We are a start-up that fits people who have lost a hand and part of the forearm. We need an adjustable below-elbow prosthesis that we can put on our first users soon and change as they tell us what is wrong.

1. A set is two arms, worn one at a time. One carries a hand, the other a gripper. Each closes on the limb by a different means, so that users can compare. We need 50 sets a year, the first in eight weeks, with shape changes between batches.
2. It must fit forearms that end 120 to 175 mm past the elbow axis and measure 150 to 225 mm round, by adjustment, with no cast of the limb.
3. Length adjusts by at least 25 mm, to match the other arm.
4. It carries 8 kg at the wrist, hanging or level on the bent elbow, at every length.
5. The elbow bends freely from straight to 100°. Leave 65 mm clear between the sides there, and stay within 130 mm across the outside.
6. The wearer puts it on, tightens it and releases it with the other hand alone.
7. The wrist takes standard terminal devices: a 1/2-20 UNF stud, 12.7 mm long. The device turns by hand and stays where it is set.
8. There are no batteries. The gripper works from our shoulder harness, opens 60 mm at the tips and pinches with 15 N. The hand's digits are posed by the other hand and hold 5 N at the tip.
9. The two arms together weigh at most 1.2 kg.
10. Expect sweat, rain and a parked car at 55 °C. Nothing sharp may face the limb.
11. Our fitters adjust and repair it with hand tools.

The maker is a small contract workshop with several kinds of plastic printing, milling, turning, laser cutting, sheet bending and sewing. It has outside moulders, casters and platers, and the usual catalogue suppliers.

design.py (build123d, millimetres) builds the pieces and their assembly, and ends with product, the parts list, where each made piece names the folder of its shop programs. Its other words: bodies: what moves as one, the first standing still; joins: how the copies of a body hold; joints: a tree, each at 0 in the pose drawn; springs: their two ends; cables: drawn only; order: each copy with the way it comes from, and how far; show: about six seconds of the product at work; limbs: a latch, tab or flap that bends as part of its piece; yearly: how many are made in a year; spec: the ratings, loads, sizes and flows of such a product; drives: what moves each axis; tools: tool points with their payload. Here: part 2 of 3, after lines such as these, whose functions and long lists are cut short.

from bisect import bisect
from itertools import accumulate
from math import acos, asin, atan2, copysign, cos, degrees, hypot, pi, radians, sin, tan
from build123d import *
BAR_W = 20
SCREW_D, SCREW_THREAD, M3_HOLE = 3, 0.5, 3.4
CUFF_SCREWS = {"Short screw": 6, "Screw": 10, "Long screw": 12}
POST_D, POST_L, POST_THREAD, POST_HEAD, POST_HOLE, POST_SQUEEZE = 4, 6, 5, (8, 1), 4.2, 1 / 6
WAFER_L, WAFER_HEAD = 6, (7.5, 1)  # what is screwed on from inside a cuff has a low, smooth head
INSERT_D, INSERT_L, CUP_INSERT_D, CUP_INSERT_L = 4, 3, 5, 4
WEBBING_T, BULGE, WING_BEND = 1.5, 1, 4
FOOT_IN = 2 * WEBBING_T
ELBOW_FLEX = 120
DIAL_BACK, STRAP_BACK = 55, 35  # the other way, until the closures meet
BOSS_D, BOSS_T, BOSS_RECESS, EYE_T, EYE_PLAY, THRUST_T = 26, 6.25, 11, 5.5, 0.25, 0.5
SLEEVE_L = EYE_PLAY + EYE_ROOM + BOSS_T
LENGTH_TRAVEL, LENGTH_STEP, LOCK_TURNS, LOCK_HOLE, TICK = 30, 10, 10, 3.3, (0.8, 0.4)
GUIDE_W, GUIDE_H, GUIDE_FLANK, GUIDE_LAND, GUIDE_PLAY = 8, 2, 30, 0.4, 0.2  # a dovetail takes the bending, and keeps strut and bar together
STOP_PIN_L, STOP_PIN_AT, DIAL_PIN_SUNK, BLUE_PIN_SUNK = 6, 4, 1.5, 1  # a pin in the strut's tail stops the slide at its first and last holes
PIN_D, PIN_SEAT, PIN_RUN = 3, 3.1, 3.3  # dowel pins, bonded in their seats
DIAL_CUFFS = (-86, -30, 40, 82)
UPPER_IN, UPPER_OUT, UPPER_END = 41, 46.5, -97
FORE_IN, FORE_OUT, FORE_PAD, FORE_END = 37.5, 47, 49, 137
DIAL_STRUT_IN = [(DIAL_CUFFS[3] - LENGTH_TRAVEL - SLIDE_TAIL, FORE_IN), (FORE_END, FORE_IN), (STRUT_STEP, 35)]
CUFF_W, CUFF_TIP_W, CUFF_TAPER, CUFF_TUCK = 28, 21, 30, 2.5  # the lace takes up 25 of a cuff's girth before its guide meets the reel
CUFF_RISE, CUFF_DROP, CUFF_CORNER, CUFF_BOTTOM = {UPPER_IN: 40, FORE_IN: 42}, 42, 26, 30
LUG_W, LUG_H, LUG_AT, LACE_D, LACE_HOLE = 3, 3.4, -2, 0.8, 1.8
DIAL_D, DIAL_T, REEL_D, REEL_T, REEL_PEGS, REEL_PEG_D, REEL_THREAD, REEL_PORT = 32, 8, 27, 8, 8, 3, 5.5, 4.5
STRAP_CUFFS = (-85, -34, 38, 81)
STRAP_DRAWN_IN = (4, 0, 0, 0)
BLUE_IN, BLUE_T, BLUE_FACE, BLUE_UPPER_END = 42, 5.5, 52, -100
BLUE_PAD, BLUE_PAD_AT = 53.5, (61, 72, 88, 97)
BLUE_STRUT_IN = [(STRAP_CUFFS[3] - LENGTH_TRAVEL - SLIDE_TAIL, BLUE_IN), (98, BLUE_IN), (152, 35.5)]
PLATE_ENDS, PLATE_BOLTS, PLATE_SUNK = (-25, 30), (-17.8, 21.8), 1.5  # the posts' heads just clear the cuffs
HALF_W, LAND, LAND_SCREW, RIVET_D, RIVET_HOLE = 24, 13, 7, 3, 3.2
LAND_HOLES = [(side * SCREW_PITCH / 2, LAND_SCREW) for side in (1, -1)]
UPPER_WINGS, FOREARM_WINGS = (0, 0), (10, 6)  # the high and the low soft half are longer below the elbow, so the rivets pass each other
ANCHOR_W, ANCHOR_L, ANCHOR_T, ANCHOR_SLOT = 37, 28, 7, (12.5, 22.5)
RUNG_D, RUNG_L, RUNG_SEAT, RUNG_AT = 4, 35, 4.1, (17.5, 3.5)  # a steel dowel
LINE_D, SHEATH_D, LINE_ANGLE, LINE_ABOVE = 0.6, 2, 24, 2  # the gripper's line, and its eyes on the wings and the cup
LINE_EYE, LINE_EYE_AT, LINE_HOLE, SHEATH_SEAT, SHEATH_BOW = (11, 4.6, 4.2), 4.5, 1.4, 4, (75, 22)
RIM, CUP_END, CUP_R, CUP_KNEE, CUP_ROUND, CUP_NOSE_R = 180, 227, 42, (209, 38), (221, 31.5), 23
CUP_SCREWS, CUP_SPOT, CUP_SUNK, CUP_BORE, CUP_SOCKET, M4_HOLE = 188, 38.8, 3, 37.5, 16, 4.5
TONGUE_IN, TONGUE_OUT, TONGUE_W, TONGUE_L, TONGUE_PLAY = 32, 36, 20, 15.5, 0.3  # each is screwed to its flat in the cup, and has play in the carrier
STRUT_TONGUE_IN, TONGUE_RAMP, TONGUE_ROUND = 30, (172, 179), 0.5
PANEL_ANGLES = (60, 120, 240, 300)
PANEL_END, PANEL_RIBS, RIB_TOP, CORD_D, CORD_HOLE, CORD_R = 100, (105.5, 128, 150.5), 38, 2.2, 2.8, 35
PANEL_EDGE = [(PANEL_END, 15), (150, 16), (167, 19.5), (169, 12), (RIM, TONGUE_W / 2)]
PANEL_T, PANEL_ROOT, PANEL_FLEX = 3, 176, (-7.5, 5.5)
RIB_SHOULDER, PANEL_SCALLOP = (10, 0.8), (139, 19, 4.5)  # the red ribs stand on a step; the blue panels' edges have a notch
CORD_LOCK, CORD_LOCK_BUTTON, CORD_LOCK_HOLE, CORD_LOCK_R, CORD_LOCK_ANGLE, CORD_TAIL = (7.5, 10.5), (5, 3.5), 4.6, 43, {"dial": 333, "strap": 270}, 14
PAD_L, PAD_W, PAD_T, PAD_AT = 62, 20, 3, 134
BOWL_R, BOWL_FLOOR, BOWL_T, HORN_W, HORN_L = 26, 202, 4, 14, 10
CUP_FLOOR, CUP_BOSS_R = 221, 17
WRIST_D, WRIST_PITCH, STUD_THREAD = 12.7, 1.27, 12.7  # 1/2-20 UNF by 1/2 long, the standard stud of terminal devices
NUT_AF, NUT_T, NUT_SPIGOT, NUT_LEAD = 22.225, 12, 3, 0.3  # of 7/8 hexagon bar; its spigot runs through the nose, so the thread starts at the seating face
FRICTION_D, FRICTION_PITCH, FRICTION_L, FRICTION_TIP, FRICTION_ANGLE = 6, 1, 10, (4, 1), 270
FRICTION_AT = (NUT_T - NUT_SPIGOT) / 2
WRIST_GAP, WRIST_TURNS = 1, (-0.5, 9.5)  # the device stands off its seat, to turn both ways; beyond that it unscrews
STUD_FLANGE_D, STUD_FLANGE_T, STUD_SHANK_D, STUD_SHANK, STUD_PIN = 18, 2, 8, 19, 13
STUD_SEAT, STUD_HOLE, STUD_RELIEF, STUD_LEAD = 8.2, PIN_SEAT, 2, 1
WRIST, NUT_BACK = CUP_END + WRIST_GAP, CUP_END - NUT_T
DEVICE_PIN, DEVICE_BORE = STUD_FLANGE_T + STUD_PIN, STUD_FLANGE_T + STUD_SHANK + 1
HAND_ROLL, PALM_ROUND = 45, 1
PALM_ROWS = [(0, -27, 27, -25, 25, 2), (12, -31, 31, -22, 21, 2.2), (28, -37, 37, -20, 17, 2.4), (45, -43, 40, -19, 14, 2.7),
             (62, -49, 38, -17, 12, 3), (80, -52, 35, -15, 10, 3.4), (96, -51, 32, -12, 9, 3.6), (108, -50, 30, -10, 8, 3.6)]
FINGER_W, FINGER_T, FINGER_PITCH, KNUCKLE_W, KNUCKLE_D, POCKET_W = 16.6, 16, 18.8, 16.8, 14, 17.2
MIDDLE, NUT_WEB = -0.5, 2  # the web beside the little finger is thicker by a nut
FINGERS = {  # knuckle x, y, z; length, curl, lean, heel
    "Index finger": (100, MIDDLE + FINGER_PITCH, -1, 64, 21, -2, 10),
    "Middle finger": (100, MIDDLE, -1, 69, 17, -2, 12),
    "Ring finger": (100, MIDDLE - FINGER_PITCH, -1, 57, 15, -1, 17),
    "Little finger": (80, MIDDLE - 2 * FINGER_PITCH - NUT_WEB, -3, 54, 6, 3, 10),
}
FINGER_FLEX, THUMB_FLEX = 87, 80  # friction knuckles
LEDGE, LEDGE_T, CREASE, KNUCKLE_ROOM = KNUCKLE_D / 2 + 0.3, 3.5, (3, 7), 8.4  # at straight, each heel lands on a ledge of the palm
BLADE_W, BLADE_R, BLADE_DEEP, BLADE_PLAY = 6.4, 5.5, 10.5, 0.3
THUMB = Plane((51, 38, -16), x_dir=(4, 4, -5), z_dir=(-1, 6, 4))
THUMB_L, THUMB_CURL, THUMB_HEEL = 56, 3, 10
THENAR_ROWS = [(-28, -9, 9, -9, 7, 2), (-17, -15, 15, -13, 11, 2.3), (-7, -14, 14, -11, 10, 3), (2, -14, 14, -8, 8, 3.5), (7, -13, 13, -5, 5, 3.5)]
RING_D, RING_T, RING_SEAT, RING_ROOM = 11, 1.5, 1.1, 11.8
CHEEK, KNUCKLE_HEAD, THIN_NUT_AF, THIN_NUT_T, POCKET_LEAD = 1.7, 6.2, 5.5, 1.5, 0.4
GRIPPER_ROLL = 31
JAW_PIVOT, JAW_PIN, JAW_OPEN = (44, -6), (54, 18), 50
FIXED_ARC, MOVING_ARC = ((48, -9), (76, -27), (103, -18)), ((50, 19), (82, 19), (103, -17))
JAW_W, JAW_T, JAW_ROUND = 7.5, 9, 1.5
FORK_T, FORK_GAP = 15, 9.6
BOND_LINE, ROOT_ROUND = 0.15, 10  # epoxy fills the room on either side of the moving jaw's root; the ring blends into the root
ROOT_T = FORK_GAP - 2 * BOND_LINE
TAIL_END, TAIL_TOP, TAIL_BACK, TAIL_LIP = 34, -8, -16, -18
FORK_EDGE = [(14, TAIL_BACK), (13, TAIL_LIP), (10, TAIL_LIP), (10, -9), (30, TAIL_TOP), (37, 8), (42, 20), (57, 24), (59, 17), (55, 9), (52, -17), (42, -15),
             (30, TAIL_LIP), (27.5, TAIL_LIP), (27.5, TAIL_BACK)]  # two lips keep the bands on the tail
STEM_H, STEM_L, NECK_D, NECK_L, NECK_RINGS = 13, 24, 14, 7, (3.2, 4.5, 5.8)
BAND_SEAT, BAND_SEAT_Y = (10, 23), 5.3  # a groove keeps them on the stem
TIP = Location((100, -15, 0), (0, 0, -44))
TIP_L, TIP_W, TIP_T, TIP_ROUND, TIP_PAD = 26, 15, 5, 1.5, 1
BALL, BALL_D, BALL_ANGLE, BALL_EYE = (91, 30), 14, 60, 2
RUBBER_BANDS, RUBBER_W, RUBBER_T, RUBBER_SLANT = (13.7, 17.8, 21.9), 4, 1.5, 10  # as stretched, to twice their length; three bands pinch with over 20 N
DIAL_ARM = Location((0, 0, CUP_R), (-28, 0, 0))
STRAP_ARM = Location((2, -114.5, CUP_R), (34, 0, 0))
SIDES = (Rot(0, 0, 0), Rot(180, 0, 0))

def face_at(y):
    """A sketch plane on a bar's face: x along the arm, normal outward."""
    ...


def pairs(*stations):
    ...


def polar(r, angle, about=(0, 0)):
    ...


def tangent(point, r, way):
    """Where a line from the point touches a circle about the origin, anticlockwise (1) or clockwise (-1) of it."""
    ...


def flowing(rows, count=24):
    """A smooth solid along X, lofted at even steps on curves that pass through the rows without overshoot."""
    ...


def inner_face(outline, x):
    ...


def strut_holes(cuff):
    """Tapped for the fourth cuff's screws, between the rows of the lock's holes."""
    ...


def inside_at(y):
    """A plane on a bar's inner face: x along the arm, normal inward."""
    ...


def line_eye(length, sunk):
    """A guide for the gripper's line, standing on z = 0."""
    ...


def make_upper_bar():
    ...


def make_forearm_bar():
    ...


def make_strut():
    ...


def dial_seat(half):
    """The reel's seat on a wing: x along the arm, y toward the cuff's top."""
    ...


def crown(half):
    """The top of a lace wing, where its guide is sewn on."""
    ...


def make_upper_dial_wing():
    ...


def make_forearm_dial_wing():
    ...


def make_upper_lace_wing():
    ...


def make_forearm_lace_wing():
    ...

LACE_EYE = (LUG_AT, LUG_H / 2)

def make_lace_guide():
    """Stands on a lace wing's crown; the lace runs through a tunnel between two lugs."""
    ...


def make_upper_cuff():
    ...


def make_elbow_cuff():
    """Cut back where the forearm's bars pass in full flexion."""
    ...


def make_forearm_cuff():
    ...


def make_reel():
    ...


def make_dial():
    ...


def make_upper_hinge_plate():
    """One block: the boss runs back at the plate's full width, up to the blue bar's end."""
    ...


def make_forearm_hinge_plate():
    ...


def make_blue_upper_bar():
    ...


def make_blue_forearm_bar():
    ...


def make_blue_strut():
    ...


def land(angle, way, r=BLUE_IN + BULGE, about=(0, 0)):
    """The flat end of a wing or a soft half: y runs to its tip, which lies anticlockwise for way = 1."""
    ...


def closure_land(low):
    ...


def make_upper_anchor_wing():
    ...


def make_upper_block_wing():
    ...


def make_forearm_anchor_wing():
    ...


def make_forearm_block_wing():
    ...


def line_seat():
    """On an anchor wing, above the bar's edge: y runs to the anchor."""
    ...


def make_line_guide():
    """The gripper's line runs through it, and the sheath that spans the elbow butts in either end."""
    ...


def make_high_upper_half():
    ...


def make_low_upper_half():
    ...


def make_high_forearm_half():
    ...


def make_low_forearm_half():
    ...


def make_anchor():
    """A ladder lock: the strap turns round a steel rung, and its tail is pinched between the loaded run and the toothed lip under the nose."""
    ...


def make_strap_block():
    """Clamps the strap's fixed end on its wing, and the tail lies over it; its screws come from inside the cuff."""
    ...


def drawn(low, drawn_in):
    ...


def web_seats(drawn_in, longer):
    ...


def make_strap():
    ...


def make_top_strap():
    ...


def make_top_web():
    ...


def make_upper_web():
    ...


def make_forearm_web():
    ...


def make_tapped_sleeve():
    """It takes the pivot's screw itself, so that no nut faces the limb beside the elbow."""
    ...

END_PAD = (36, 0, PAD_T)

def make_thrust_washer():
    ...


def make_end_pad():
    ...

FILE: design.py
def panel(rib_foot, rib_top, stepped):
    """A leaf that bends along its whole length; its edges are bevelled so that neighbours close up on a thin limb, and its free end leads the limb in."""
    end, face = RIM + CUP_SOCKET, TONGUE_IN + PANEL_T
    edge = PANEL_EDGE + [(end - 1, TONGUE_W / 2), (end, TONGUE_W / 2 - 1)]
    bevel = (TONGUE_OUT - TONGUE_IN - 1) * tan(radians(30))
    with BuildPart() as plate:
        with BuildSketch() as section:
            Polygon((PANEL_END + 1.5, TONGUE_IN), (end - 0.8, TONGUE_IN), (end, TONGUE_IN + 0.8), (end, TONGUE_OUT - 0.3), (end - 0.8, TONGUE_OUT), (RIM - 0.5, TONGUE_OUT),
                    (PANEL_ROOT, face), (PANEL_END, face), (PANEL_END, TONGUE_IN + 1.5), align=None)
            for x in PANEL_RIBS:
                Polygon((x - rib_foot / 2, face), (x + rib_foot / 2, face), (x + rib_top / 2, RIB_TOP), (x - rib_top / 2, RIB_TOP), align=None)
            fillet(section.vertices().group_by(Axis.Y)[-1], 1.5)
            with Locations(*[(x, CORD_R) for x in PANEL_RIBS]):
                if stepped:
                    RectangleRounded(RIB_SHOULDER[0], 2 * RIB_SHOULDER[1], 0.6)
                Circle(CORD_HOLE / 2, mode=Mode.SUBTRACT)
        extrude(amount=BAR_W + 1, both=True)
        for y, inset in ((TONGUE_IN, bevel), (TONGUE_OUT - 1, 0), (RIB_TOP, 0)):
            with BuildSketch(face_at(y)):
                row = [(x, z - inset * (z > TONGUE_W * 0.7)) for x, z in edge]
                Polygon(*[(x, -z) for x, z in row], *row[::-1], align=None)
        loft(ruled=True, mode=Mode.INTERSECT)
        with Locations(face_at(0)):
            with Locations((CUP_SCREWS, 0)):
                Hole(CUP_INSERT_D / 2)
            if not stepped:
                x, z, r = PANEL_SCALLOP
                with Locations((x, z), (x, -z)):
                    Hole(r)
    return plate.part


def make_red_panel():
    return panel(7.5, 3, stepped=True)


def make_blue_panel():
    return panel(10.5, 2.5, stepped=False)


def make_panel_pad():
    with BuildPart() as pad:
        with BuildSketch():
            RectangleRounded(PAD_L, PAD_W, 5)
        extrude(amount=PAD_T)
    return pad.part


def round_the_cup(r):
    """The six screw stations, z outward."""
    return [Rot(60 * k, 0, 0) * face_at(r).location * Pos(CUP_SCREWS, 0, 0) for k in range(6)]


CUP_EYE = Pos(RIM + 3, 0, 0) * land(LINE_ANGLE, 1, CUP_R - 0.3).location
FRICTION_SEAT = Pos(NUT_BACK + FRICTION_AT, 0, 0) * land(FRICTION_ANGLE, 1, WRIST_D / 2).location  # on the stud's thread, z outward


def make_cup():
    socket = RIM + CUP_SOCKET
    with BuildPart() as cup:
        with BuildSketch():
            with BuildLine():
                Polyline((CUP_END, CUP_NOSE_R), (CUP_END, 0), (RIM, 0), (RIM, CUP_R - 0.5), (RIM + 0.5, CUP_R), CUP_KNEE)
                ThreePointArc(CUP_KNEE, CUP_ROUND, (CUP_END, CUP_NOSE_R))
            make_face()
            Polygon((RIM, 0), (NUT_BACK, 0), (NUT_BACK, CUP_BOSS_R), (CUP_FLOOR, CUP_BOSS_R + 2), (CUP_FLOOR, 24), (CUP_KNEE[0], CUP_KNEE[1] - 3.5), (socket, TONGUE_OUT - 1),
                    (RIM, TONGUE_OUT - 1), align=None, mode=Mode.SUBTRACT)
        revolve(axis=Axis.X)
        with BuildSketch(Plane.YZ.offset(RIM)):  # a flat for each tongue
            RegularPolygon(TONGUE_OUT, 6, major_radius=False, rotation=30)
            Circle(CUP_BORE, mode=Mode.INTERSECT)
        extrude(amount=CUP_SOCKET, mode=Mode.SUBTRACT)
        chamfer(cup.faces().sort_by(Axis.X)[0].inner_wires()[0].edges(), 0.6)
        with BuildSketch(Plane.YZ.offset(NUT_BACK)):
            RegularPolygon(NUT_AF / 2 + 0.1, 6, major_radius=False)
        extrude(amount=NUT_T - NUT_SPIGOT, mode=Mode.SUBTRACT)
        chamfer(cup.faces().filter_by(Plane.YZ).filter_by_position(Axis.X, NUT_BACK - 0.1, NUT_BACK + 0.1)[0].inner_wires()[0].edges(), 0.4)
        with Locations(Plane.YZ.offset(CUP_END)):
            Hole(STUD_FLANGE_D / 2 + 0.15)
        with Locations(FRICTION_SEAT):  # for the set screw and its key
            Cylinder(FRICTION_D / 2 + 0.2, CUP_R, align=(Align.CENTER, Align.CENTER, Align.MIN), mode=Mode.SUBTRACT)
        with Locations(CUP_EYE):
            add(line_eye(LINE_EYE[1], 1))
        with Locations(*round_the_cup(CUP_SPOT + CUP_SUNK)):
            CounterBoreHole(M4_HOLE / 2, 4.3, CUP_SUNK, depth=10)
    return cup.part


def make_carrier():
    """The inner bowl: it guides the six tongues and traps the wrist nut; its horns stop on the cup's rim, and the tips of the panels' screws keep it in."""
    socket, back, nose, outside = RIM + CUP_SOCKET - 0.4, BOWL_FLOOR + BOWL_T, NUT_BACK - 0.1, CUP_BORE - 0.2
    with BuildPart() as horns:
        with BuildSketch(Plane.XZ.offset(-BOWL_R)):
            with Locations((RIM, 0)):
                Ellipse(HORN_L, HORN_W / 2)
                Rectangle(HORN_L, HORN_W, align=(Align.MAX, Align.CENTER), mode=Mode.INTERSECT)
        extrude(amount=BOWL_R - CUP_R)
        with BuildSketch():
            Polygon((RIM - HORN_L, TONGUE_OUT - 1), (RIM, TONGUE_IN - 1), (RIM, CUP_R - 1), (RIM - 5, CUP_R - 1.5), (RIM - HORN_L, CUP_R - 4), align=None)
        revolve(axis=Axis.X, mode=Mode.INTERSECT)
    with BuildPart() as carrier:
        with BuildSketch():
            Polygon((RIM, BOWL_R + 3), (RIM + 3, BOWL_R), (BOWL_FLOOR - 7, BOWL_R), (BOWL_FLOOR, BOWL_R - 7), (BOWL_FLOOR, 0), (back, 0), (back, WRIST_D / 2 + 1), (nose, WRIST_D / 2 + 1),
                    (nose, NUT_AF / 2), (back, NUT_AF / 2 + 2), (back, BOWL_R - 7), (socket, TONGUE_IN + 1), (socket, outside - 1), (socket - 1, outside), (RIM, outside), align=None)
        revolve(axis=Axis.X)
        with Locations(*round_the_cup(TONGUE_IN - TONGUE_PLAY)):
            Box(2 * CUP_SOCKET + 2, TONGUE_W + 2 * GUIDE_PLAY, 10, align=(Align.CENTER, Align.CENTER, Align.MIN), mode=Mode.SUBTRACT)
            Hole(2.2, 4)
        with Locations(*[Rot(30 + 60 * k, 0, 0) for k in range(6)]):
            add(horns.part)
        with Locations(*round_the_cup(STRUT_TONGUE_IN - TONGUE_PLAY)[::3]):  # the struts' two slots are deeper
            Box(2 * CUP_SOCKET + 2, TONGUE_W + 2 * GUIDE_PLAY, TONGUE_IN - STRUT_TONGUE_IN, align=(Align.CENTER, Align.CENTER, Align.MIN), mode=Mode.SUBTRACT)
    return carrier.part


def make_wrist_nut():
    """z = NUT_T is the face that a terminal device seats on; the set screw comes in through the flat at -y."""
    with BuildPart() as body:
        with BuildSketch():
            RegularPolygon(NUT_AF / 2, 6, major_radius=False)
        extrude(amount=NUT_T - NUT_SPIGOT)
        Cylinder(STUD_FLANGE_D / 2, NUT_T, align=(Align.CENTER, Align.CENTER, Align.MIN))
        Hole(WRIST_D / 2)
        chamfer(body.edges().group_by(Axis.Z)[-1], NUT_LEAD)
        with Locations(Plane.XZ), Locations((0, FRICTION_AT)):
            Cylinder(FRICTION_D / 2, NUT_AF, align=(Align.CENTER, Align.CENTER, Align.MIN), mode=Mode.SUBTRACT)
    return body.part


def make_stud():
    """z = 0 is the face that the device seats on."""
    with BuildPart() as stud:
        with BuildSketch(Plane.XZ):
            r, shank, tip, neck = WRIST_D / 2, STUD_SHANK_D / 2, -STUD_FLANGE_T - STUD_THREAD, -STUD_FLANGE_T - STUD_RELIEF
            Polygon((0, tip), (r - STUD_LEAD, tip), (r, tip + STUD_LEAD), (r, neck), (r - STUD_LEAD, neck), (r - STUD_LEAD, -STUD_FLANGE_T), (STUD_FLANGE_D / 2, -STUD_FLANGE_T),
                    (STUD_FLANGE_D / 2, 0), (shank, 0), (shank, STUD_SHANK - STUD_LEAD), (shank - STUD_LEAD, STUD_SHANK), (0, STUD_SHANK), align=None)
        revolve(axis=Axis.Z)
        with Locations(Plane.XZ), Locations((0, STUD_PIN)):
            Hole(STUD_HOLE / 2)
    return stud.part


# ---------------------------------------------------------------- hand

BLADE_TOP, BLADE_FOOT = (-LEDGE, -0.1), (-KNUCKLE_ROOM, -BLADE_DEEP)


def blade_outline(r, top, foot, rest):
    """An eye about the pin, with flanks that run to two corners."""
    with BuildSketch() as outline:
        Polygon((0, 0), tangent(top, r, -1), top, *rest, foot, tangent(foot, r, 1), align=None)
        Circle(r)
    return outline.sketch


def blade_slot():
    """What the blade sweeps in a digit, from straight to fully bent."""
    top, foot = (BLADE_TOP[0] - 2 * BLADE_PLAY, BLADE_TOP[1]), Vector(BLADE_FOOT).rotate(Axis.Z, FINGER_FLEX + 2)
    return blade_outline(BLADE_R + BLADE_PLAY, top, (foot.X, foot.Y), [(top[0], -FINGER_T), (foot.X, -FINGER_T)])


def finger(length, curl, lean, heel):
    """The knuckle is the origin; the heel behind it is the stop at straight, and the crease under it clears the palm's ledge."""
    back, rows = -heel, []
    stations = [(back, 0.62), (back + 1.2, 0.82), (back + 4, 0.97), (0, 1), (0.3 * length, 1), (0.55 * length, 0.97), (0.75 * length, 0.93),
                (length - 8, 0.88), (length - 4, 0.74), (length - 1.3, 0.48), (length, 0.16)]
    for x, size in stations:
        t = max(x, 0) / length
        y, z, half_w, half_t = lean * t ** 3, -curl * t * t, size * FINGER_W / 2, size * FINGER_T / 2
        rows.append((x, y - half_w, y + half_w, z - half_t, z + half_t, 2.8 - 0.6 * t))
    skin = flowing(rows, 40)
    with BuildPart() as nail:
        with BuildSketch():
            with Locations((length - 8, 0.7 * lean)):
                RectangleRounded(11, 9, 3)
        extrude(amount=FINGER_T)
        extrude(nail.faces().sort_by(Axis.Z)[0], amount=curl * (1 - 8 / length) ** 2)
        add(Pos(0, 0, -0.5) * skin, mode=Mode.SUBTRACT)
    with BuildPart() as digit:
        add(skin)
        add(nail.part, mode=Mode.SUBTRACT)
        with BuildSketch(Plane.XZ):
            r, (flat, rise) = KNUCKLE_D / 2, CREASE
            Polygon((-2 * heel, 0), (-2 * heel, -FINGER_T), (rise, -FINGER_T), (rise, -KNUCKLE_ROOM), (flat, -r), (0, -r), (0, 0), align=None)
        extrude(amount=FINGER_W, both=True, mode=Mode.SUBTRACT)
        Cylinder(KNUCKLE_D / 2, KNUCKLE_W, rotation=(90, 0, 0))
        with BuildSketch(Plane.XZ):
            add(blade_slot())
        extrude(amount=BLADE_W / 2 + BLADE_PLAY, both=True, mode=Mode.SUBTRACT)
        with Locations(*[side * face_at(KNUCKLE_W / 2).location for side in SIDES]):
            CounterBoreHole(PIN_RUN / 2, RING_ROOM / 2, RING_SEAT, depth=KNUCKLE_W)
    return digit.part


def make_index_finger():
    return finger(*FINGERS["Index finger"][3:])


def make_middle_finger():
    return finger(*FINGERS["Middle finger"][3:])


def make_ring_finger():
    return finger(*FINGERS["Ring finger"][3:])


def make_little_finger():
    return finger(*FINGERS["Little finger"][3:])


def make_thumb():
    return finger(THUMB_L, THUMB_CURL, 0, THUMB_HEEL)


KNUCKLES = {name: Pos(*sizes[:3]) for name, sizes in FINGERS.items()} | {"Thumb": THUMB.location}
HEELS = {name: sizes[-1] for name, sizes in FINGERS.items()} | {"Thumb": THUMB_HEEL}
# Knuckle, width of the pockets that the screw spans, its length, the side that it enters, and the cheek under its head
KNUCKLE_PINS = [(KNUCKLES["Middle finger"], POCKET_W + 2 * FINGER_PITCH, 60, 1, CHEEK), (KNUCKLES["Little finger"], POCKET_W, 25, -1, CHEEK), (KNUCKLES["Thumb"], POCKET_W, 25, 1, 4)]


def pin_seats(knuckle, span, side, cheek):
    """Where the screw's head and its nut bear; z points out of the cheek, x to the fingertip."""
    return [knuckle * Rot(-90 * way, 0, 0) * Pos(0, 0, span / 2 + wall) for way, wall in ((side, cheek), (-side, CHEEK))]


def knuckle_pocket(heel):
    """Room for the heel above the ledge and for the bent finger below it; the top is flared to lead the washers in."""
    with BuildPart() as flare:
        with BuildSketch():
            r, half = RING_ROOM / 2, POCKET_W / 2
            Polygon((r, -half), (r + 1, -half - POCKET_LEAD), (2 * r, -half - POCKET_LEAD), (2 * r, half + POCKET_LEAD), (r + 1, half + POCKET_LEAD), (r, half), align=None)
        revolve(axis=Axis.Y)
        with Locations((0, 0, 1)):
            Box(RING_D, 2 * POCKET_W, FINGER_T, align=(Align.CENTER, Align.CENTER, Align.MIN), mode=Mode.INTERSECT)
    with BuildPart() as pocket:
        with BuildSketch(Plane.XY.offset(-0.1)):
            with Locations((-heel - 0.3, 0)):
                RectangleRounded(40, POCKET_W, 3, align=(Align.MIN, Align.CENTER))
        extrude(amount=FINGER_T)
        with BuildSketch(Plane.XZ):
            Polygon((-LEDGE, 0), (-LEDGE, -LEDGE_T), (-KNUCKLE_ROOM, -2 * LEDGE_T), (-KNUCKLE_ROOM, -FINGER_T - 1), (25, -FINGER_T - 1), (25, 0), align=None)
        extrude(amount=POCKET_W / 2, both=True)
        add(flare.part)
    return pocket.part


def make_palm():
    with BuildPart() as palm:
        add(flowing(PALM_ROWS, 20))
        fillet(palm.faces().sort_by(Axis.X)[0].edges(), PALM_ROUND)
        with Locations(THUMB):
            add(flowing(THENAR_ROWS, 12))
        for name, (x, y, z, *_) in FINGERS.items():
            low = y - POCKET_W / 2 - FINGER_PITCH * (name == "Little finger") - (FINGER_PITCH - POCKET_W + NUT_WEB + 1)
            high = y + POCKET_W / 2 + FINGER_PITCH * (name == "Index finger")
            with BuildSketch(face_at(low)):
                with Locations((x - 5, -z)):
                    Rectangle(50, 40, align=(Align.MIN, Align.CENTER))
                    Ellipse(5 + KNUCKLE_D / 2, 7.5, mode=Mode.SUBTRACT)
            extrude(amount=high - low, mode=Mode.SUBTRACT)
        for name, knuckle in KNUCKLES.items():
            with Locations(knuckle):
                add(knuckle_pocket(HEELS[name]), mode=Mode.SUBTRACT)
        for knuckle in KNUCKLES.values():
            with BuildSketch(Plane(knuckle * Plane.XZ.location)):
                add(blade_outline(BLADE_R, BLADE_TOP, BLADE_FOOT, [(-BLADE_DEEP, -1), (-BLADE_DEEP, -BLADE_DEEP)]))
            extrude(amount=BLADE_W / 2, both=True)
        for knuckle, span, length, side, cheek in KNUCKLE_PINS:
            head, nut_seat = pin_seats(knuckle, span, side, cheek)
            with Locations(head):
                Cylinder(PIN_SEAT / 2, length + 0.6, align=(Align.CENTER, Align.CENTER, Align.MAX), mode=Mode.SUBTRACT)
                Cylinder(KNUCKLE_HEAD / 2, 8, align=(Align.CENTER, Align.CENTER, Align.MIN), mode=Mode.SUBTRACT)
            with BuildSketch(Plane(nut_seat)):
                RegularPolygon(THIN_NUT_AF / 2 + 0.15, 6, major_radius=False, rotation=30)
                if span == POCKET_W:  # a lone digit's nut slides in from the palm's side
                    Rectangle(THIN_NUT_AF + 0.3, FINGER_T, align=(Align.CENTER, Align.MAX if side > 0 else Align.MIN))
            extrude(amount=THIN_NUT_T + (0.3 if span == POCKET_W else 1), mode=Mode.SUBTRACT)
        with Locations(Plane.ZY):
            CounterBoreHole(STUD_SEAT / 2, STUD_FLANGE_D / 2 + 0.2, STUD_FLANGE_T, depth=DEVICE_BORE)
        with Locations((DEVICE_PIN, 0, FORK_T / 2)):
            Cylinder(PIN_SEAT / 2, 40, align=(Align.CENTER, Align.CENTER, Align.MAX), mode=Mode.SUBTRACT)
    return palm.part


# ---------------------------------------------------------------- gripper

def jaw_tip(side):
    """A paddle on the plane where the jaws meet, and all that lies across that plane."""
    plane = Plane(TIP * Rot(-90 * side, 0, 0)).offset(TIP_PAD)
    with BuildPart() as paddle:
        with BuildSketch(plane):
            add(tip_outline())
        extrude(amount=TIP_T)
        inside, *_, outside = paddle.faces().sort_by(Axis(plane.origin, plane.z_dir))
        fillet(inside.edges() + outside.edges(), TIP_ROUND)
    with BuildPart() as across:
        with BuildSketch(plane):
            Rectangle(30, 30)
        extrude(amount=-12)
    return paddle.part, across.part


def tip_outline():
    with BuildSketch() as outline:
        Polygon((0, -JAW_T / 2), (0.45 * TIP_L, -TIP_W / 2), (TIP_L, -TIP_W / 2), (TIP_L, TIP_W / 2), (0.45 * TIP_L, TIP_W / 2), (0, JAW_T / 2), align=None)
        fillet(outline.vertices().group_by(Axis.X)[-1], 6)
        fillet(outline.vertices().group_by(Axis.X)[1], 10)
    return outline.sketch


def jaw_arc(points):
    with BuildPart() as arc:
        with BuildSketch():
            with BuildLine() as middle:
                ThreePointArc(*points)
            SlotArc(middle.line.edge(), JAW_W)
        extrude(amount=JAW_T / 2, both=True)
        fillet(arc.edges().group_by(Axis.Z)[0] + arc.edges().group_by(Axis.Z)[-1], JAW_ROUND)
    return arc.part


def fork_edge():
    with BuildSketch() as edge:
        Polygon(*FORK_EDGE[::-1], align=None)
        fillet(edge.vertices().filter_by(lambda v: v.Y > 18), 4)
        fillet(edge.vertices().group_by(Axis.X)[0], 1.2)
    return edge.sketch


def make_fixed_jaw():
    paddle, across = jaw_tip(-1)
    x, y = JAW_PIVOT
    with BuildPart() as jaw:
        add(jaw_arc(FIXED_ARC))
        with BuildSketch():
            Polygon((STEM_L, -STEM_H / 2), (x - 9, -STEM_H / 2), (x - 4, y - 6), (x + 7, y - 9), (x + 8, y + 4), (x - 9, STEM_H / 2), (STEM_L, STEM_H / 2), align=None)
        extrude(amount=JAW_T / 2, both=True)
        add(across, mode=Mode.SUBTRACT)
        add(paddle)
        with BuildSketch(Plane.YZ.offset(NECK_L)):
            RectangleRounded(STEM_H, FORK_T, 2)
        extrude(amount=STEM_L - NECK_L)
        with Locations((BAND_SEAT[0], BAND_SEAT_Y)):
            Box(BAND_SEAT[1] - BAND_SEAT[0], STEM_H, 2 * FORK_T, align=(Align.MIN, Align.MIN, Align.CENTER), mode=Mode.SUBTRACT)
        with BuildSketch():
            with Locations((STUD_FLANGE_T, 0)):
                Rectangle(NECK_L - STUD_FLANGE_T, NECK_D / 2, align=Align.MIN)
            with Locations(*[(ring, NECK_D / 2) for ring in NECK_RINGS]):
                RegularPolygon(0.4, 4, mode=Mode.SUBTRACT)
        revolve(axis=Axis.X)
        with Locations(Plane.YZ):
            Cylinder(STUD_SEAT / 2, 2 * DEVICE_BORE, mode=Mode.SUBTRACT)
        with Locations((DEVICE_PIN, 0)):
            Hole(PIN_SEAT / 2)
        with Locations(JAW_PIVOT):
            Hole(PIN_RUN / 2)
    return jaw.part


def make_moving_jaw():
    paddle, across = jaw_tip(1)
    with BuildPart() as jaw:
        add(jaw_arc(MOVING_ARC))
        with BuildSketch() as root:
            add(fork_edge())
            with Locations(Location(JAW_PIVOT, -JAW_OPEN)), Locations((0, STEM_H / 2 - JAW_PIVOT[1])):  # meets the stem when open
                Rectangle(80, 40, align=(Align.CENTER, Align.MIN), mode=Mode.INTERSECT)
            fillet(root.vertices().sort_by(Axis.X)[0], 1.2)
        extrude(amount=ROOT_T / 2, both=True)
        with BuildSketch() as blend:
            corner, foot = map(Vector, FORK_EDGE[8:10])
            SlotArc(Edge.make_three_point_arc(*MOVING_ARC), JAW_W)
            Polygon(foot, corner + (corner - foot) / 2, JAW_PIN, align=None)
            fillet(blend.vertices().sort_by_distance(corner)[0], ROOT_ROUND)
        extrude(amount=JAW_T / 2 - JAW_ROUND, both=True)
        add(across, mode=Mode.SUBTRACT)
        add(paddle)
        with Locations(Location(BALL, BALL_ANGLE)):
            Sphere(BALL_D / 2)
            with Locations((-BALL_D / 2 - 1, 0)):
                Cylinder(3.5, 7, rotation=(0, 90, 0))
        with Locations(BALL):
            Cylinder(BALL_EYE / 2, 2 * BALL_D, rotation=(0, 90, 0), mode=Mode.SUBTRACT)
        with Locations(JAW_PIN):
            Hole(PIN_SEAT / 2)
    return jaw.part


def make_fork():
    """Carries the moving jaw; its tail crosses under the stem, where the bands pull it."""
    with BuildPart() as fork:
        with BuildSketch():
            add(fork_edge())
        extrude(amount=FORK_T / 2, both=True)
        fillet(fork.edges().group_by(Axis.Z)[0] + fork.edges().group_by(Axis.Z)[-1], 1)
        with Locations((0, TAIL_TOP), (TAIL_END, 2 * TAIL_BACK)):
            Box(80, 60, FORK_GAP, align=(Align.MIN, Align.MIN, Align.CENTER), mode=Mode.SUBTRACT)
        with Locations(JAW_PIVOT, JAW_PIN):
            Hole(PIN_SEAT / 2)
    return fork.part


def make_tip_pad():
    with BuildPart() as pad:
        with BuildSketch():
            add(tip_outline())
            offset(amount=-TIP_ROUND)
        extrude(amount=TIP_PAD)
    return pad.part

def make_rubber_band():
    top, bottom = BAND_SEAT_Y, TAIL_BACK
    with BuildPart() as band:
        with BuildSketch(Plane.YZ):
            with Locations(((top + bottom) / 2, 0)):
                RectangleRounded(top - bottom + 2 * RUBBER_T - 0.4, FORK_T + 2 * RUBBER_T, 2.5)
                RectangleRounded(top - bottom - 0.4, FORK_T, 1, mode=Mode.SUBTRACT)
        extrude(amount=10, both=True)
        Box(RUBBER_W, 60, 60, rotation=(0, 0, RUBBER_SLANT), mode=Mode.INTERSECT)
    return band.part


# ---------------------------------------------------------------- standard parts

def pan_screw(d, length, head_d, head_h, point):
    with BuildPart() as screw:
        with BuildSketch(Plane.XZ):
            with BuildLine():
                tip = 0.1 * d if point > 1 else d / 2 - point
                Polyline((0.3 * head_d, head_h), (0, head_h), (0, -length), (tip, -length), (d / 2, point - length), (d / 2, 0), (head_d / 2, 0), (head_d / 2, 0.45 * head_h))
                RadiusArc((head_d / 2, 0.45 * head_h), (0.3 * head_d, head_h), -0.35 * head_d)
            make_face()
        revolve(axis=Axis.Z)
        with Locations((0, 0, head_h)), PolarLocations(0, 2, angular_range=180):
            Box(0.52 * head_d, 0.13 * head_d, head_h, mode=Mode.SUBTRACT)
    return screw.part


def make_cuff_screw(length):
    return pan_screw(SCREW_D, length, 6.9, 1.9, 0.36)


def socket_screw(length, head_d, head_h, top_d, key):
    """M3, with a cap head or, if it narrows more than a chamfer, a button head."""
    r = SCREW_D / 2
    with BuildPart() as screw:
        with BuildSketch(Plane.XZ):
            with BuildLine():
                rim = max(head_h - (head_d - top_d), 0.25)
                Polyline((top_d / 2, head_h), (0, head_h), (0, -length), (r - 0.36, -length), (r, 0.36 - length), (r, 0), (head_d / 2, 0), (head_d / 2, rim))
                RadiusArc((head_d / 2, rim), (top_d / 2, head_h), top_d - head_d)
            make_face()
        revolve(axis=Axis.Z)
        with BuildSketch(Plane.XY.offset(head_h)):
            RegularPolygon(key / 2, 6, major_radius=False)
        extrude(amount=-0.55 * head_h, mode=Mode.SUBTRACT)
    return screw.part


def low_head(head, d, length):
    """A shank or barrel under a shallow dome."""
    r, high = head[0] / 2, head[1]
    with BuildPart() as part:
        with BuildSketch(Plane.XZ):
            with BuildLine():
                Polyline((0, high), (0, -length), (d / 2 - 0.3, -length), (d / 2, 0.3 - length), (d / 2, 0), (r, 0), (r, 0.2))
                TangentArc((0, high), (r, 0.2), tangent=(1, 0))
            make_face()
        revolve(axis=Axis.Z)
    return part.part


def make_cuff_post():
    with BuildPart() as post:
        add(low_head(POST_HEAD, POST_D, POST_L))
        with Locations((0, 0, -POST_L)):
            Hole(SCREW_D / 2, POST_THREAD)
    return post.part


def make_wafer_screw():
    with BuildPart() as screw:
        add(low_head(WAFER_HEAD, SCREW_D, WAFER_L))
        with BuildSketch(Plane.XY.offset(WAFER_HEAD[1])):
            RegularPolygon(0.75, 6, major_radius=False)
        extrude(amount=-1.5, mode=Mode.SUBTRACT)
    return screw.part


def make_friction_screw():
    """z = 0 is the face of its nylon tip."""
    (tip_d, tip), r = FRICTION_TIP, FRICTION_D / 2
    with BuildPart() as screw:
        with BuildSketch(Plane.XZ):
            Polygon((0, 0), (tip_d / 2, 0), (tip_d / 2, tip), (r - 0.6, tip), (r, tip + 0.6), (r, tip + FRICTION_L), (0, tip + FRICTION_L), align=None)
        revolve(axis=Axis.Z)
        with BuildSketch(Plane.XY.offset(tip + FRICTION_L)):
            RegularPolygon(r / 2, 6, major_radius=False)
        extrude(amount=-3.5, mode=Mode.SUBTRACT)
    return screw.part


def make_cord_lock():
    (d, length), (button_d, button), base = CORD_LOCK, CORD_LOCK_BUTTON, CORD_LOCK_HOLE
    with BuildPart() as lock:
        with BuildSketch() as section:
            Polygon(*[(x - base, r) for x, r in ((0, 0), (length + button, 0), (length + button, button_d / 2), (length, button_d / 2), (length, d / 2), (0, d / 2))], align=None)
            fillet(section.vertices().group_by(Axis.Y)[-1], 0.8)
        revolve(axis=Axis.X)
        Hole(CORD_LOCK_HOLE / 2)
    return lock.part


def nut(d, flats, hexagon, height):
    with BuildPart() as part:
        with BuildSketch():
            RegularPolygon(flats / 2, 6, major_radius=False)
        extrude(amount=hexagon)
        if height > hexagon:
            Cylinder(0.46 * flats, height, align=(Align.CENTER, Align.CENTER, Align.MIN))
        Hole(d / 2)
    return part.part


def make_rivet():
    with BuildPart() as rivet:
        grip = 2 * WEBBING_T
        with BuildSketch(Plane.XZ):
            with BuildLine():
                r, head, high = RIVET_D / 2, 0.875 * RIVET_D, 0.6 * RIVET_D
                Polyline((head, 0), (r, 0), (r, -grip), (head, -grip))
                TangentArc((0, -grip - high), (head, -grip), tangent=(1, 0))
                Line((0, -grip - high), (0, high))
                TangentArc((0, high), (head, 0), tangent=(1, 0))
            make_face()
        revolve(axis=Axis.Z)
    return rivet.part


def make_pin(length, d=PIN_D):
    with BuildPart() as pin:
        Cylinder(d / 2, length, align=(Align.CENTER, Align.CENTER, Align.MIN))
        chamfer(pin.edges().filter_by(GeomType.CIRCLE), d / 10)
    return pin.part


def make_insert(d, outside, length):
    with BuildPart() as insert:
        Cylinder(outside / 2, length, align=(Align.CENTER, Align.CENTER, Align.MAX))
        Hole(d / 2)
    return insert.part


# ---------------------------------------------------------------- where each copy stands, in the order of assembly

places, bodies, joins, joints, cables, limbs, springs = {}, {"upper arms": []}, [], [], [], [], []
X, Y, Z = Vector(1, 0, 0), Vector(0, 1, 0), Vector(0, 0, 1)
LOCK_OUT = 360 * LOCK_TURNS


def spot(frame, *point):
    return [round(v, 3) for v in (frame * Pos(*point)).position]


def way(frame, direction):
    return [round(v, 5) for v in (frame * Pos(direction)).position - frame.position]


def last(piece):
    return f"{piece}-{len(places[piece])}"


def put(piece, body, place, comes_from=None, travel=25, **words):
    """Places a copy, and gives its step of assembly; comes_from is in the copy's own axes."""
    places.setdefault(piece, []).append(place)
    bodies.setdefault(body, []).append(last(piece))
    return {"put": [last(piece)], **({"from": way(place, comes_from), "travel": travel} if comes_from else {}), **words}


def group(name, steps, frame, comes_from, travel, **words):
    return [{"group": name, "steps": steps}, {"put": ["@" + name], "from": way(frame, comes_from), "travel": travel, **words}]


def screw_pair(piece, body, frame, x, y):
    return [put(piece, body, frame * face_at(y).location * Pos(*at), Z) for at in pairs(x)]


def inserts(host, body, frame, holes):
    """Set with heat, flush with the frame's face"""
    steps = []
    for at in holes:
        steps.append(put("Cuff insert", body, frame * Pos(*at), Z, 10))
        joins.append([last("Cuff insert"), last(host), "press"])
    return steps


def cuff_body(name, k):
    return ("upper arms", "upper arms", name + " forearm", name + " wrist")[k]


def posts(host, body, frame, holes):
    """Pushed in from inside, through any webbing; the knurled barrel holds in its seat while the screw is driven."""
    steps = []
    for at in holes:
        steps.append(put("Cuff post", body, frame * Pos(*at), Z, 10))
        joins.append([last("Cuff post"), host, "press"])
    return steps


def cuff_screws(screw, bar, body, arm, x, inner, outer):
    steps = []
    for k, side in enumerate(SIDES):
        steps += posts(f"{bar}-{k + 1}", body, arm * side * inside_at(inner - FOOT_IN).location, pairs(x)) + screw_pair(screw, body, arm * side, x, outer)
    return steps


def strut_screws(body, arm, x, inner):
    """The fourth cuff's; they are driven from inside, with the limp cuff folded back."""
    return [put("Wafer screw", body, arm * side * inside_at(inner - FOOT_IN).location * Pos(*at), Z, 10) for side in SIDES for at in strut_holes(x)]


def lock_screws(name, arm, x, bar_face):
    steps = []
    for lock, (side, at) in zip(locks(name), [(side, at) for side in SIDES for at in pairs(x)]):
        place = arm * side * face_at(bar_face).location * Pos(*at)
        steps.append(put("Screw", lock, place, Z))
        joints.append({"name": lock, "type": "screw", "pitch": SCREW_THREAD, "on": name + " forearm", "moves": lock, "at": spot(place, 0, 0, 0), "axis": way(place, Z),
                       "range": [0, 360 * CUFF_SCREWS["Screw"] / SCREW_THREAD], "comes_out": True, "lifted": True})
    return steps


def locks(name):
    return [f"{name} lock {k}" for k in range(1, 5)]


def stop_pin(strut, body, frame, outline, sunk):
    tail, face = outline[0]
    step = put("Stop pin", body, frame * face_at(face + sunk).location * Pos(tail + STOP_PIN_AT, 0), -Z, 10)
    joins.append([last("Stop pin"), strut, "glue"])
    return step


def wrist_end(arm, name, strut, plate):
    """The carrier goes into the cup; then each panel and strut is pushed home by its tongue, and screwed."""
    body = name + " wrist"
    steps = [put("Cup", body, arm, X, 50), put("Wrist nut", body, arm * Plane.YZ.offset(NUT_BACK).location, -Z, 50), put("Carrier", body, arm, -X, 50),
             put("End pad", body, arm * Plane.YZ.offset(BOWL_FLOOR - END_PAD[2]).location, -Z, 40)]
    joins.append([last("End pad"), last("Carrier"), "glue"])
    for angle in (*PANEL_ANGLES, 0, 180):
        frame = arm * Rot(angle, 0, 0)
        if angle in PANEL_ANGLES:
            tongue = [put(plate, body, frame), put("Insert", body, frame * face_at(TONGUE_IN).location * Location((CUP_SCREWS, 0), (180, 0, 0)), Z, 10)]
            joins.append([last("Insert"), last(plate), "press"])  # set with heat
            tongue.append(put("Panel pad", body, frame * face_at(TONGUE_IN - PAD_T).location * Pos(PAD_AT, 0, 0), -Z, 10))
            joins.append([last("Panel pad"), last(plate), "glue"])
            limbs.append({"name": f"{name} girth {PANEL_ANGLES.index(angle) + 1}", "of": last(plate), "box": [[PANEL_END - 1, TONGUE_IN - 1, -BAR_W], [PANEL_ROOT, CUP_R, BAR_W]],
                          "at": spot(frame, PANEL_ROOT, TONGUE_IN + PANEL_T / 2, 0), "axis": way(frame, Z), "range": list(PANEL_FLEX), "with": [last("Panel pad")], "lifted": True})
            steps += group(f"{name} tongue {angle}", tongue, frame, -X, 25)
        else:
            steps.append(put(strut, body, frame, -X))  # tapped for its screws
        steps.append(put("Cup screw", body, frame * round_the_cup(CUP_SPOT)[0], Z))
    return steps


def panel_cords(arm, name, outline):
    """Three loops of shock cord run through the ribs and pass free inside the struts; both ends of each go through its lock.

    The other hand pulls the tails to draw the panels in, with up to 8 N in each cord, and presses the button to let go. Once set, the cords
    stretch to let the limb in and out."""
    body, start, steps = name + " wrist", CORD_LOCK_ANGLE[name], []
    for x in PANEL_RIBS:
        lock = arm * Rot(start, 0, 0) * face_at(CORD_LOCK_R).location * Pos(x, 0, 0)
        steps.append(put("Cord lock", body, lock, Z, 15))
        stations = [(angle, z, CORD_R) for angle in PANEL_ANGLES for z in (-16.5, 16.5)] + [(angle, 0, min(inner_face(outline, x) - CORD_D, CORD_R)) for angle in (0, 180)]
        loop = [[body, spot(arm * Rot(angle, 0, 0), x, r, z), way(arm * Rot(angle, 0, 0), Z)] for angle, z, r in sorted(stations, key=lambda s: ((s[0] - start) % 360, s[1]))]
        first, second = ([[body, spot(lock, 0, side * CORD_D / 2, 0), way(lock, Z * side)], [body, spot(lock, CORD_TAIL, side * CORD_D / 2, CORD_LOCK[0] - CORD_D), way(lock, X * side)]]
                         for side in (-1, 1))
        cables.append({"d": CORD_D, "finish": "black fabric", "through": first[::-1] + loop + second})
    return steps


def elbow_pivot(frame, inside, outer_piece):
    """The screw tightens on the sleeve, which is longer than the eyes, so the joint stays free; it ends inside the sleeve."""
    base = inside - EYE_PLAY
    steps = [put("Tapped sleeve", "upper arms", frame * face_at(base).location, -Z, 15), put("Pivot screw", "upper arms", frame * face_at(base + SLEEVE_L).location, Z)]
    joins.append([last("Tapped sleeve"), outer_piece, "press"])
    return steps


def stud_in(device, body, frame):
    steps = [put("Stud", body, frame * Plane.YZ.offset(STUD_FLANGE_T).location, -Z, 30), put("Cross pin", body, frame * Pos(DEVICE_PIN, 0, -FORK_T / 2 + 0.5), -Z, 35)]
    joins.extend([last(piece), device, "glue"] for piece in ("Stud", "Cross pin"))
    return steps


def arm_joints(name, arm, device, strut, back, other):
    """Elbow, length and wrist roll."""
    joints[:0] = [
        {"name": name + " elbow", "type": "hinge", "on": "upper arms", "moves": name + " forearm", "at": spot(arm, 0, 0, 0), "axis": way(arm, Y),
         "range": [-back, ELBOW_FLEX], "holds_by": "hand", "lifted": True, "after": other},
        {"name": name + " length", "type": "slide", "on": name + " forearm", "moves": name + " wrist", "at": spot(arm, FORE_END, 0, 0), "axis": way(arm, X),
         "range": [0, LENGTH_TRAVEL], "holds_by": [*bodies[locks(name)[0]], strut], "after": dict.fromkeys(locks(name), LOCK_OUT), "lifted": True},
        {"name": name + " wrist roll", "type": "screw", "pitch": WRIST_PITCH, "on": name + " wrist", "moves": device, "at": spot(arm, WRIST, 0, 0), "axis": way(arm, X),
         "range": [360 * turns for turns in WRIST_TURNS], "holds_by": [last("Friction screw"), last("Stud")], "comes_out": True, "lifted": True}]


def lace_dial(name, body, frame, half):
    seat, guide = frame * dial_seat(half).location, frame * Pos(0, crown(half).X, crown(half).Y)
    steps = [put("Reel", body, seat, Z), put("Wafer screw", body, seat * Pos(0, 0, -WEBBING_T) * Rot(180, 0, 0), Z, 15)]
    steps[0]["put"] += put("Dial", name, seat * Pos(0, 0, REEL_T + 0.1))["put"]
    joints.append({"name": name, "type": "hinge", "on": body, "moves": name, "at": spot(seat, 0, 0, REEL_T), "axis": way(seat, -Z), "holds_by": [last("Reel"), last("Dial")]})
    lace, (lug, eye) = [], LACE_EYE
    for s, cross in ((1, CUFF_RISE[half] + 0.4), (-1, CUFF_RISE[half] + 1.4)):
        run = [(spot(seat, s * (REEL_D / 2 - 2), 0, REEL_PORT), way(seat, X * s)),
               (spot(seat, s * (REEL_D / 2 + 3), 4, REEL_PORT), way(seat, Y)),
               (spot(frame, 0, *polar(cross, 108)), way(frame, Vector(-s * 0.75, 0.64, 0.16))),
               (spot(guide, -s * (CUFF_TIP_W / 2 + 3.5), lug - 3, eye), way(frame, Y)),
               (spot(guide, -s * CUFF_TIP_W / 2, lug, eye), way(frame, X * s))]
        lace += [[body, at, [s * v for v in heading]] for at, heading in run[::s]]
    cables.append({"d": LACE_D, "finish": "black plastic", "through": lace})
    return steps


def dial_cuff(arm, k):
    """The soft side goes on first, and the two wings inside it."""
    body, frame, (half, size) = cuff_body("dial", k), arm * Pos(DIAL_CUFFS[k], 0, 0), ((UPPER_IN, "Upper"), (FORE_IN, "Forearm"))[k > 1]
    steps = [put(("Upper cuff", "Elbow cuff", "Forearm cuff", "Forearm cuff")[k], body, frame, -Z, 30)]
    steps += group(f"dial wing {k + 1}", [put(size + " dial wing", body, frame)] + lace_dial(f"dial {k + 1}", body, frame, half), arm, Z, 60)
    far = [put(size + " lace wing", body, frame), put("Lace guide", body, frame * Pos(0, crown(half).X, crown(half).Y), Z, 10)]
    joins.append([last("Lace guide"), last(size + " lace wing"), "sew"])
    steps += group(f"lace wing {k + 1}", far, arm, Z, 60)
    if k == 3:
        return steps + strut_screws(body, arm, DIAL_CUFFS[k], half)
    screw, face = (("Short screw", UPPER_OUT), ("Long screw", FORE_PAD))[k > 1]
    return steps + cuff_screws(screw, size + " bar", body, arm, DIAL_CUFFS[k], half, face)


def dial_arm():
    arm = DIAL_ARM
    steps = wrist_end(arm, "dial", "Strut", "Red panel") + dial_cuff(arm, 3)
    for k, side in enumerate(SIDES):
        link = [put("Forearm bar", "dial forearm", arm * side)] + inserts("Forearm bar", "dial forearm", arm * side * face_at(FORE_PAD).location, pairs(DIAL_CUFFS[3]))
        steps += group(f"forearm bar {k + 1}", link, arm, -X, 100) + [stop_pin(f"Strut-{k + 1}", "dial wrist", arm * side, DIAL_STRUT_IN, DIAL_PIN_SUNK)]
    steps += lock_screws("dial", arm, DIAL_CUFFS[3], FORE_PAD) + dial_cuff(arm, 2)
    for side in SIDES:
        steps.append(put("Thrust washer", "upper arms", arm * side * face_at(FORE_IN + EYE_T + EYE_PLAY).location, Z))
        steps.append(put("Upper bar", "upper arms", arm * side, Y))
        steps += elbow_pivot(arm * side, FORE_IN, last("Upper bar"))
    steps += dial_cuff(arm, 1) + dial_cuff(arm, 0) + panel_cords(arm, "dial", DIAL_STRUT_IN)

    hand = arm * Pos(WRIST, 0, 0) * Rot(HAND_ROLL, 0, 0)
    parts = [put("Palm", "hand", hand)] + stud_in("Palm-1", "hand", hand)
    for (knuckle, span, length, side, cheek), names in zip(KNUCKLE_PINS, (list(FINGERS)[:3], ["Little finger"], ["Thumb"])):
        head, nut_seat = pin_seats(hand * knuckle, span, side, cheek)
        parts.append(put("Knuckle nut", "hand", nut_seat * Rot(0, 0, 30), Z if len(names) > 1 else (Y * -side).rotate(Axis.Z, -30), 20))
        for name in names:
            frame, body = hand * KNUCKLES[name], name.lower()
            digit = [put(name, body, frame)]
            for face in SIDES:
                digit.append(put("Knuckle ring", body, frame * face * face_at(KNUCKLE_W / 2 - RING_SEAT).location, Z, 5))
                joins.append([last("Knuckle ring"), last(name), "glue"])
            parts += group(body + " set", digit, frame, Z, 25)
            joints.append({"name": body, "type": "hinge", "on": "hand", "moves": body, "at": spot(frame, 0, 0, 0), "axis": way(frame, Y),
                           "range": [0, THUMB_FLEX if name == "Thumb" else FINGER_FLEX], "holds_by": [last("Knuckle ring"), "Palm-1"], "lifted": True})
        parts.append(put("Long knuckle pin" if len(names) > 1 else "Knuckle pin", "hand", head, Z, length + 5))  # set with thread lock
    steps += group("hand set", parts, arm, X, 25) + [put("Friction screw", "dial wrist", arm * FRICTION_SEAT, Z, 35)]
    arm_joints("dial", arm, "hand", "Strut-1", DIAL_BACK, {"strap elbow": -STRAP_BACK})
    return steps


def harness_line(arm, grip):
    """The gripper's line runs from the wearer's harness through the eyes of the four wings and the cup to the ball."""
    eyes = [[[cuff_body("strap", k), spot(arm * Pos(x, -STRAP_DRAWN_IN[k], 0) * line_seat(), end, 0, LINE_ABOVE), way(arm, X)]
             for end in (LINE_EYE[0] / 2 - SHEATH_SEAT, SHEATH_SEAT - LINE_EYE[0] / 2)] for k, x in enumerate(STRAP_CUFFS)]
    free = ["upper arms", spot(arm, BLUE_UPPER_END - 50, *polar(BLUE_IN, LINE_ANGLE)), way(arm, X)]
    far = [["strap wrist", spot(arm * CUP_EYE, 0, 0, LINE_ABOVE), way(arm, X)], ["jaw", spot(grip, BALL[0] + BALL_D / 2, BALL[1], 0), way(grip, X)]]
    cables.extend([{"d": LINE_D, "finish": "black plastic", "through": [free, *eyes[0], *eyes[1]]},
                   # Across the elbow it runs in a bowed sheath, long enough to pass round the boss, so that bending the arm doesn't pull it
                   {"d": SHEATH_D, "finish": "black plastic", "through": [eyes[1][1], ["upper arms", spot(arm, 0, *SHEATH_BOW), way(arm, X)], eyes[2][0]]},
                   {"d": LINE_D, "finish": "black plastic", "through": [*eyes[2], *eyes[3], *far]}])


def strap_cuff(arm, k):
    """The soft side is riveted and the closure built aside; the closure's wings go inside the soft side."""
    body, frame, drawn_in = cuff_body("strap", k), arm * Pos(STRAP_CUFFS[k], 0, 0), STRAP_DRAWN_IN[k]
    (size, longer), (high, low) = (("Upper", UPPER_WINGS), ("Forearm", FOREARM_WINGS))[k > 1], (frame * drawn(side, drawn_in) for side in (0, 1))
    soft = [put(("Top web", "Upper web", "Forearm web", "Forearm web")[k], body, frame)]
    for side, place, seat in zip(("High", "Low"), (high, low), web_seats(drawn_in, longer)):
        soft.append(put(f"{side} {size.lower()} half", body, place, Z, 30))
        soft += [put("Rivet", body, frame * seat * Pos(*at, WEBBING_T), Z, 10) for at in LAND_HOLES]

    seat = high * closure_land(0).location
    closure = [put(size + " anchor wing", body, high), put("Line guide", body, high * line_seat(), Z, 10), put("Anchor", body, seat, Z),
               put("Rung", body, seat * Plane.YZ.offset(ANCHOR_W / 2 - RUNG_L).location * Pos(*RUNG_AT), Z, 40)]
    joins.extend([[last("Line guide"), last(size + " anchor wing"), "sew"], [last("Rung"), last("Anchor"), "glue"]])
    closure += posts(last("Anchor"), body, seat * Location((0, 0, -WEBBING_T), (0, 180, 0)), LAND_HOLES)
    closure += [put("Cap screw" if k == 2 else "Short screw", body, seat * Pos(*at, ANCHOR_T), Z) for at in LAND_HOLES]
    closure += [put("Top strap" if drawn_in else "Strap", body, frame, in_place="threaded"), put(size + " block wing", body, low, X, 40)]
    seat = low * closure_land(1).location
    block = [put("Strap block", body, seat * Pos(0, 0, WEBBING_T))] + inserts("Strap block", body, seat * Location((0, 0, WEBBING_T), (0, 180, 0)), LAND_HOLES)
    closure += group(f"block {k + 1}", block, frame, X, 40)
    closure += [put("Wafer screw", body, seat * Location((*at, -WEBBING_T), (180, 0, 0)), Z, 15) for at in LAND_HOLES]

    steps = group(f"soft side {k + 1}", soft, frame, -Z, 30) + group(f"closure {k + 1}", closure, arm, Z, 60)
    if k == 3:
        return steps + strut_screws(body, arm, STRAP_CUFFS[k], BLUE_IN)
    screw, face = ("Screw", BLUE_FACE) if k else ("Short screw", BLUE_IN - drawn_in + BLUE_T)
    return steps + cuff_screws(screw, f"Blue {size.lower()} bar", body, arm, STRAP_CUFFS[k], BLUE_IN - drawn_in, face)


def strap_arm():
    arm = STRAP_ARM
    steps = wrist_end(arm, "strap", "Blue strut", "Blue panel") + strap_cuff(arm, 3)
    for k, side in enumerate(SIDES):
        frame = arm * side
        for plate, bar, body, x, comes in (("Forearm hinge plate", "Blue forearm bar", "strap forearm", PLATE_BOLTS[1], (-X, 80)), ("Upper hinge plate", "Blue upper bar", "upper arms", PLATE_BOLTS[0], (Y, 12))):
            link = [put(plate, body, frame)] + posts(last(plate), body, frame * inside_at(BLUE_IN).location, pairs(x))
            link += [put(bar, body, frame, Y)] + screw_pair("Plate bolt", body, frame, x, BLUE_FACE)
            if body == "upper arms":
                steps.append(put("Thrust washer", body, frame * face_at(BLUE_IN + EYE_T + EYE_PLAY).location, Z, 10))
            else:
                link += inserts(bar, body, frame * face_at(BLUE_PAD).location, pairs(STRAP_CUFFS[3]))
            steps += group(f"{bar.lower()} {k + 1}", link, frame, *comes)
        steps += elbow_pivot(frame, BLUE_IN, last("Upper hinge plate"))
        steps.append(stop_pin(f"Blue strut-{k + 1}", "strap wrist", frame, BLUE_STRUT_IN, BLUE_PIN_SUNK))
    steps += lock_screws("strap", arm, STRAP_CUFFS[3], BLUE_PAD) + strap_cuff(arm, 2) + strap_cuff(arm, 1) + strap_cuff(arm, 0) + panel_cords(arm, "strap", BLUE_STRUT_IN)

    grip = arm * Pos(WRIST, 0, 0) * Rot(GRIPPER_ROLL, 0, 0)
    parts = [put("Fixed jaw", "gripper", grip)] + stud_in("Fixed jaw-1", "gripper", grip)
    parts += [put("Tip pad", "gripper", grip * TIP * Rot(90, 0, 0), -Z), put("Fork", "jaw", grip, -Y, 50)]
    parts += group("jaw set", [put("Moving jaw", "jaw", grip), put("Tip pad", "jaw", grip * TIP * Rot(-90, 0, 0), -Z)], grip, Y, 40)
    for at in (JAW_PIVOT, JAW_PIN):
        parts.append(put("Cross pin", "jaw", grip * Pos(*at, -FORK_T / 2 + 0.5), Z))
        joins.append([last("Cross pin"), "Fork-1", "glue"])
    joins.extend([["Tip pad-1", "Fixed jaw-1", "glue"], ["Tip pad-2", "Moving jaw-1", "glue"], ["Moving jaw-1", "Fork-1", "glue"]])
    for x in RUBBER_BANDS:
        parts.append(put("Rubber band", "gripper", grip * Pos(x, 0, 0), in_place="wound"))  # a closed band, stretched on over the stud
        top, bottom, lean = BAND_SEAT_Y, TAIL_BACK, tan(radians(RUBBER_SLANT))
        springs.append({"copy": last("Rubber band"), "from": ["gripper", spot(grip, x - lean * top, top, 0)], "to": ["jaw", spot(grip, x - lean * bottom, bottom, 0)]})
    joints.append({"name": "jaw", "type": "hinge", "on": "gripper", "moves": "jaw", "at": spot(grip, *JAW_PIVOT, 0), "axis": way(grip, Z), "range": [0, JAW_OPEN], "lifted": True})
    harness_line(arm, grip)
    steps += group("gripper set", parts, arm, X, 25) + [put("Friction screw", "strap wrist", arm * FRICTION_SEAT, Z, 35)]
    arm_joints("strap", arm, "gripper", "Blue strut-1", STRAP_BACK, {"dial elbow": -DIAL_BACK})
    return steps


order = dial_arm() + strap_arm()

if __name__ == "__main__":
    def copies(piece, shape):
        return [place * shape for place in places[piece]]

    assembly = Compound(children=[
        *copies("Upper bar", make_upper_bar()),  # Upper bar
        *copies("Forearm bar", make_forearm_bar()),  # Forearm bar
        *copies("Strut", make_strut()),  # Strut
        *copies("Upper cuff", make_upper_cuff()),  # Upper cuff
        *copies("Elbow cuff", make_elbow_cuff()),  # Elbow cuff
        *copies("Forearm cuff", make_forearm_cuff()),  # Forearm cuff
        *copies("Upper dial wing", make_upper_dial_wing()),  # Upper dial wing
        *copies("Upper lace wing", make_upper_lace_wing()),  # Upper lace wing
        *copies("Forearm dial wing", make_forearm_dial_wing()),  # Forearm dial wing
        *copies("Forearm lace wing", make_forearm_lace_wing()),  # Forearm lace wing
        *copies("Reel", make_reel()),  # Reel
        *copies("Dial", make_dial()),  # Dial
        *copies("Lace guide", make_lace_guide()),  # Lace guide
        *copies("Red panel", make_red_panel()),  # Red panel
        *copies("Upper hinge plate", make_upper_hinge_plate()),  # Upper hinge plate
        *copies("Forearm hinge plate", make_forearm_hinge_plate()),  # Forearm hinge plate
        *copies("Blue upper bar", make_blue_upper_bar()),  # Blue upper bar
        *copies("Blue forearm bar", make_blue_forearm_bar()),  # Blue forearm bar
        *copies("Blue strut", make_blue_strut()),  # Blue strut
        *copies("High upper half", make_high_upper_half()),  # High upper half
        *copies("Low upper half", make_low_upper_half()),  # Low upper half
        *copies("High forearm half", make_high_forearm_half()),  # High forearm half
        *copies("Low forearm half", make_low_forearm_half()),  # Low forearm half
        *copies("Upper anchor wing", make_upper_anchor_wing()),  # Upper anchor wing
        *copies("Upper block wing", make_upper_block_wing()),  # Upper block wing
        *copies("Forearm anchor wing", make_forearm_anchor_wing()),  # Forearm anchor wing
        *copies("Forearm block wing", make_forearm_block_wing()),  # Forearm block wing
        *copies("Line guide", make_line_guide()),  # Line guide
        *copies("Anchor", make_anchor()),  # Anchor
        *copies("Rung", make_pin(RUNG_L, RUNG_D)),  # Rung
        *copies("Strap block", make_strap_block()),  # Strap block
        *copies("Strap", make_strap()),  # Strap
        *copies("Top strap", make_top_strap()),  # Top strap
        *copies("Top web", make_top_web()),  # Top web
        *copies("Upper web", make_upper_web()),  # Upper web
        *copies("Forearm web", make_forearm_web()),  # Forearm web
        *copies("Blue panel", make_blue_panel()),  # Blue panel
        *copies("Panel pad", make_panel_pad()),  # Panel pad
        *copies("Tapped sleeve", make_tapped_sleeve()),  # Tapped sleeve
        *copies("Thrust washer", make_thrust_washer()),  # Thrust washer
        *copies("Cup", make_cup()),  # Cup
        *copies("Carrier", make_carrier()),  # Carrier
        *copies("End pad", make_end_pad()),  # End pad
        *copies("Cord lock", make_cord_lock()),  # Cord lock
        *copies("Friction screw", make_friction_screw()),  # Friction screw
        *copies("Stud", make_stud()),  # Stud
        *copies("Palm", make_palm()),  # Palm
        *copies("Index finger", make_index_finger()),  # Index finger
        *copies("Middle finger", make_middle_finger()),  # Middle finger
        *copies("Ring finger", make_ring_finger()),  # Ring finger
        *copies("Little finger", make_little_finger()),  # Little finger
        *copies("Thumb", make_thumb()),  # Thumb
        *copies("Fixed jaw", make_fixed_jaw()),  # Fixed jaw
        *copies("Moving jaw", make_moving_jaw()),  # Moving jaw
        *copies("Fork", make_fork()),  # Fork
        *copies("Tip pad", make_tip_pad()),  # Tip pad
        *copies("Rubber band", make_rubber_band()),  # Rubber band
        *copies("Rivet", make_rivet()),  # Rivet
        *copies("Cuff insert", make_insert(SCREW_D, INSERT_D, INSERT_L)),  # Cuff insert
        *copies("Short screw", make_cuff_screw(CUFF_SCREWS["Short screw"])),  # Short screw
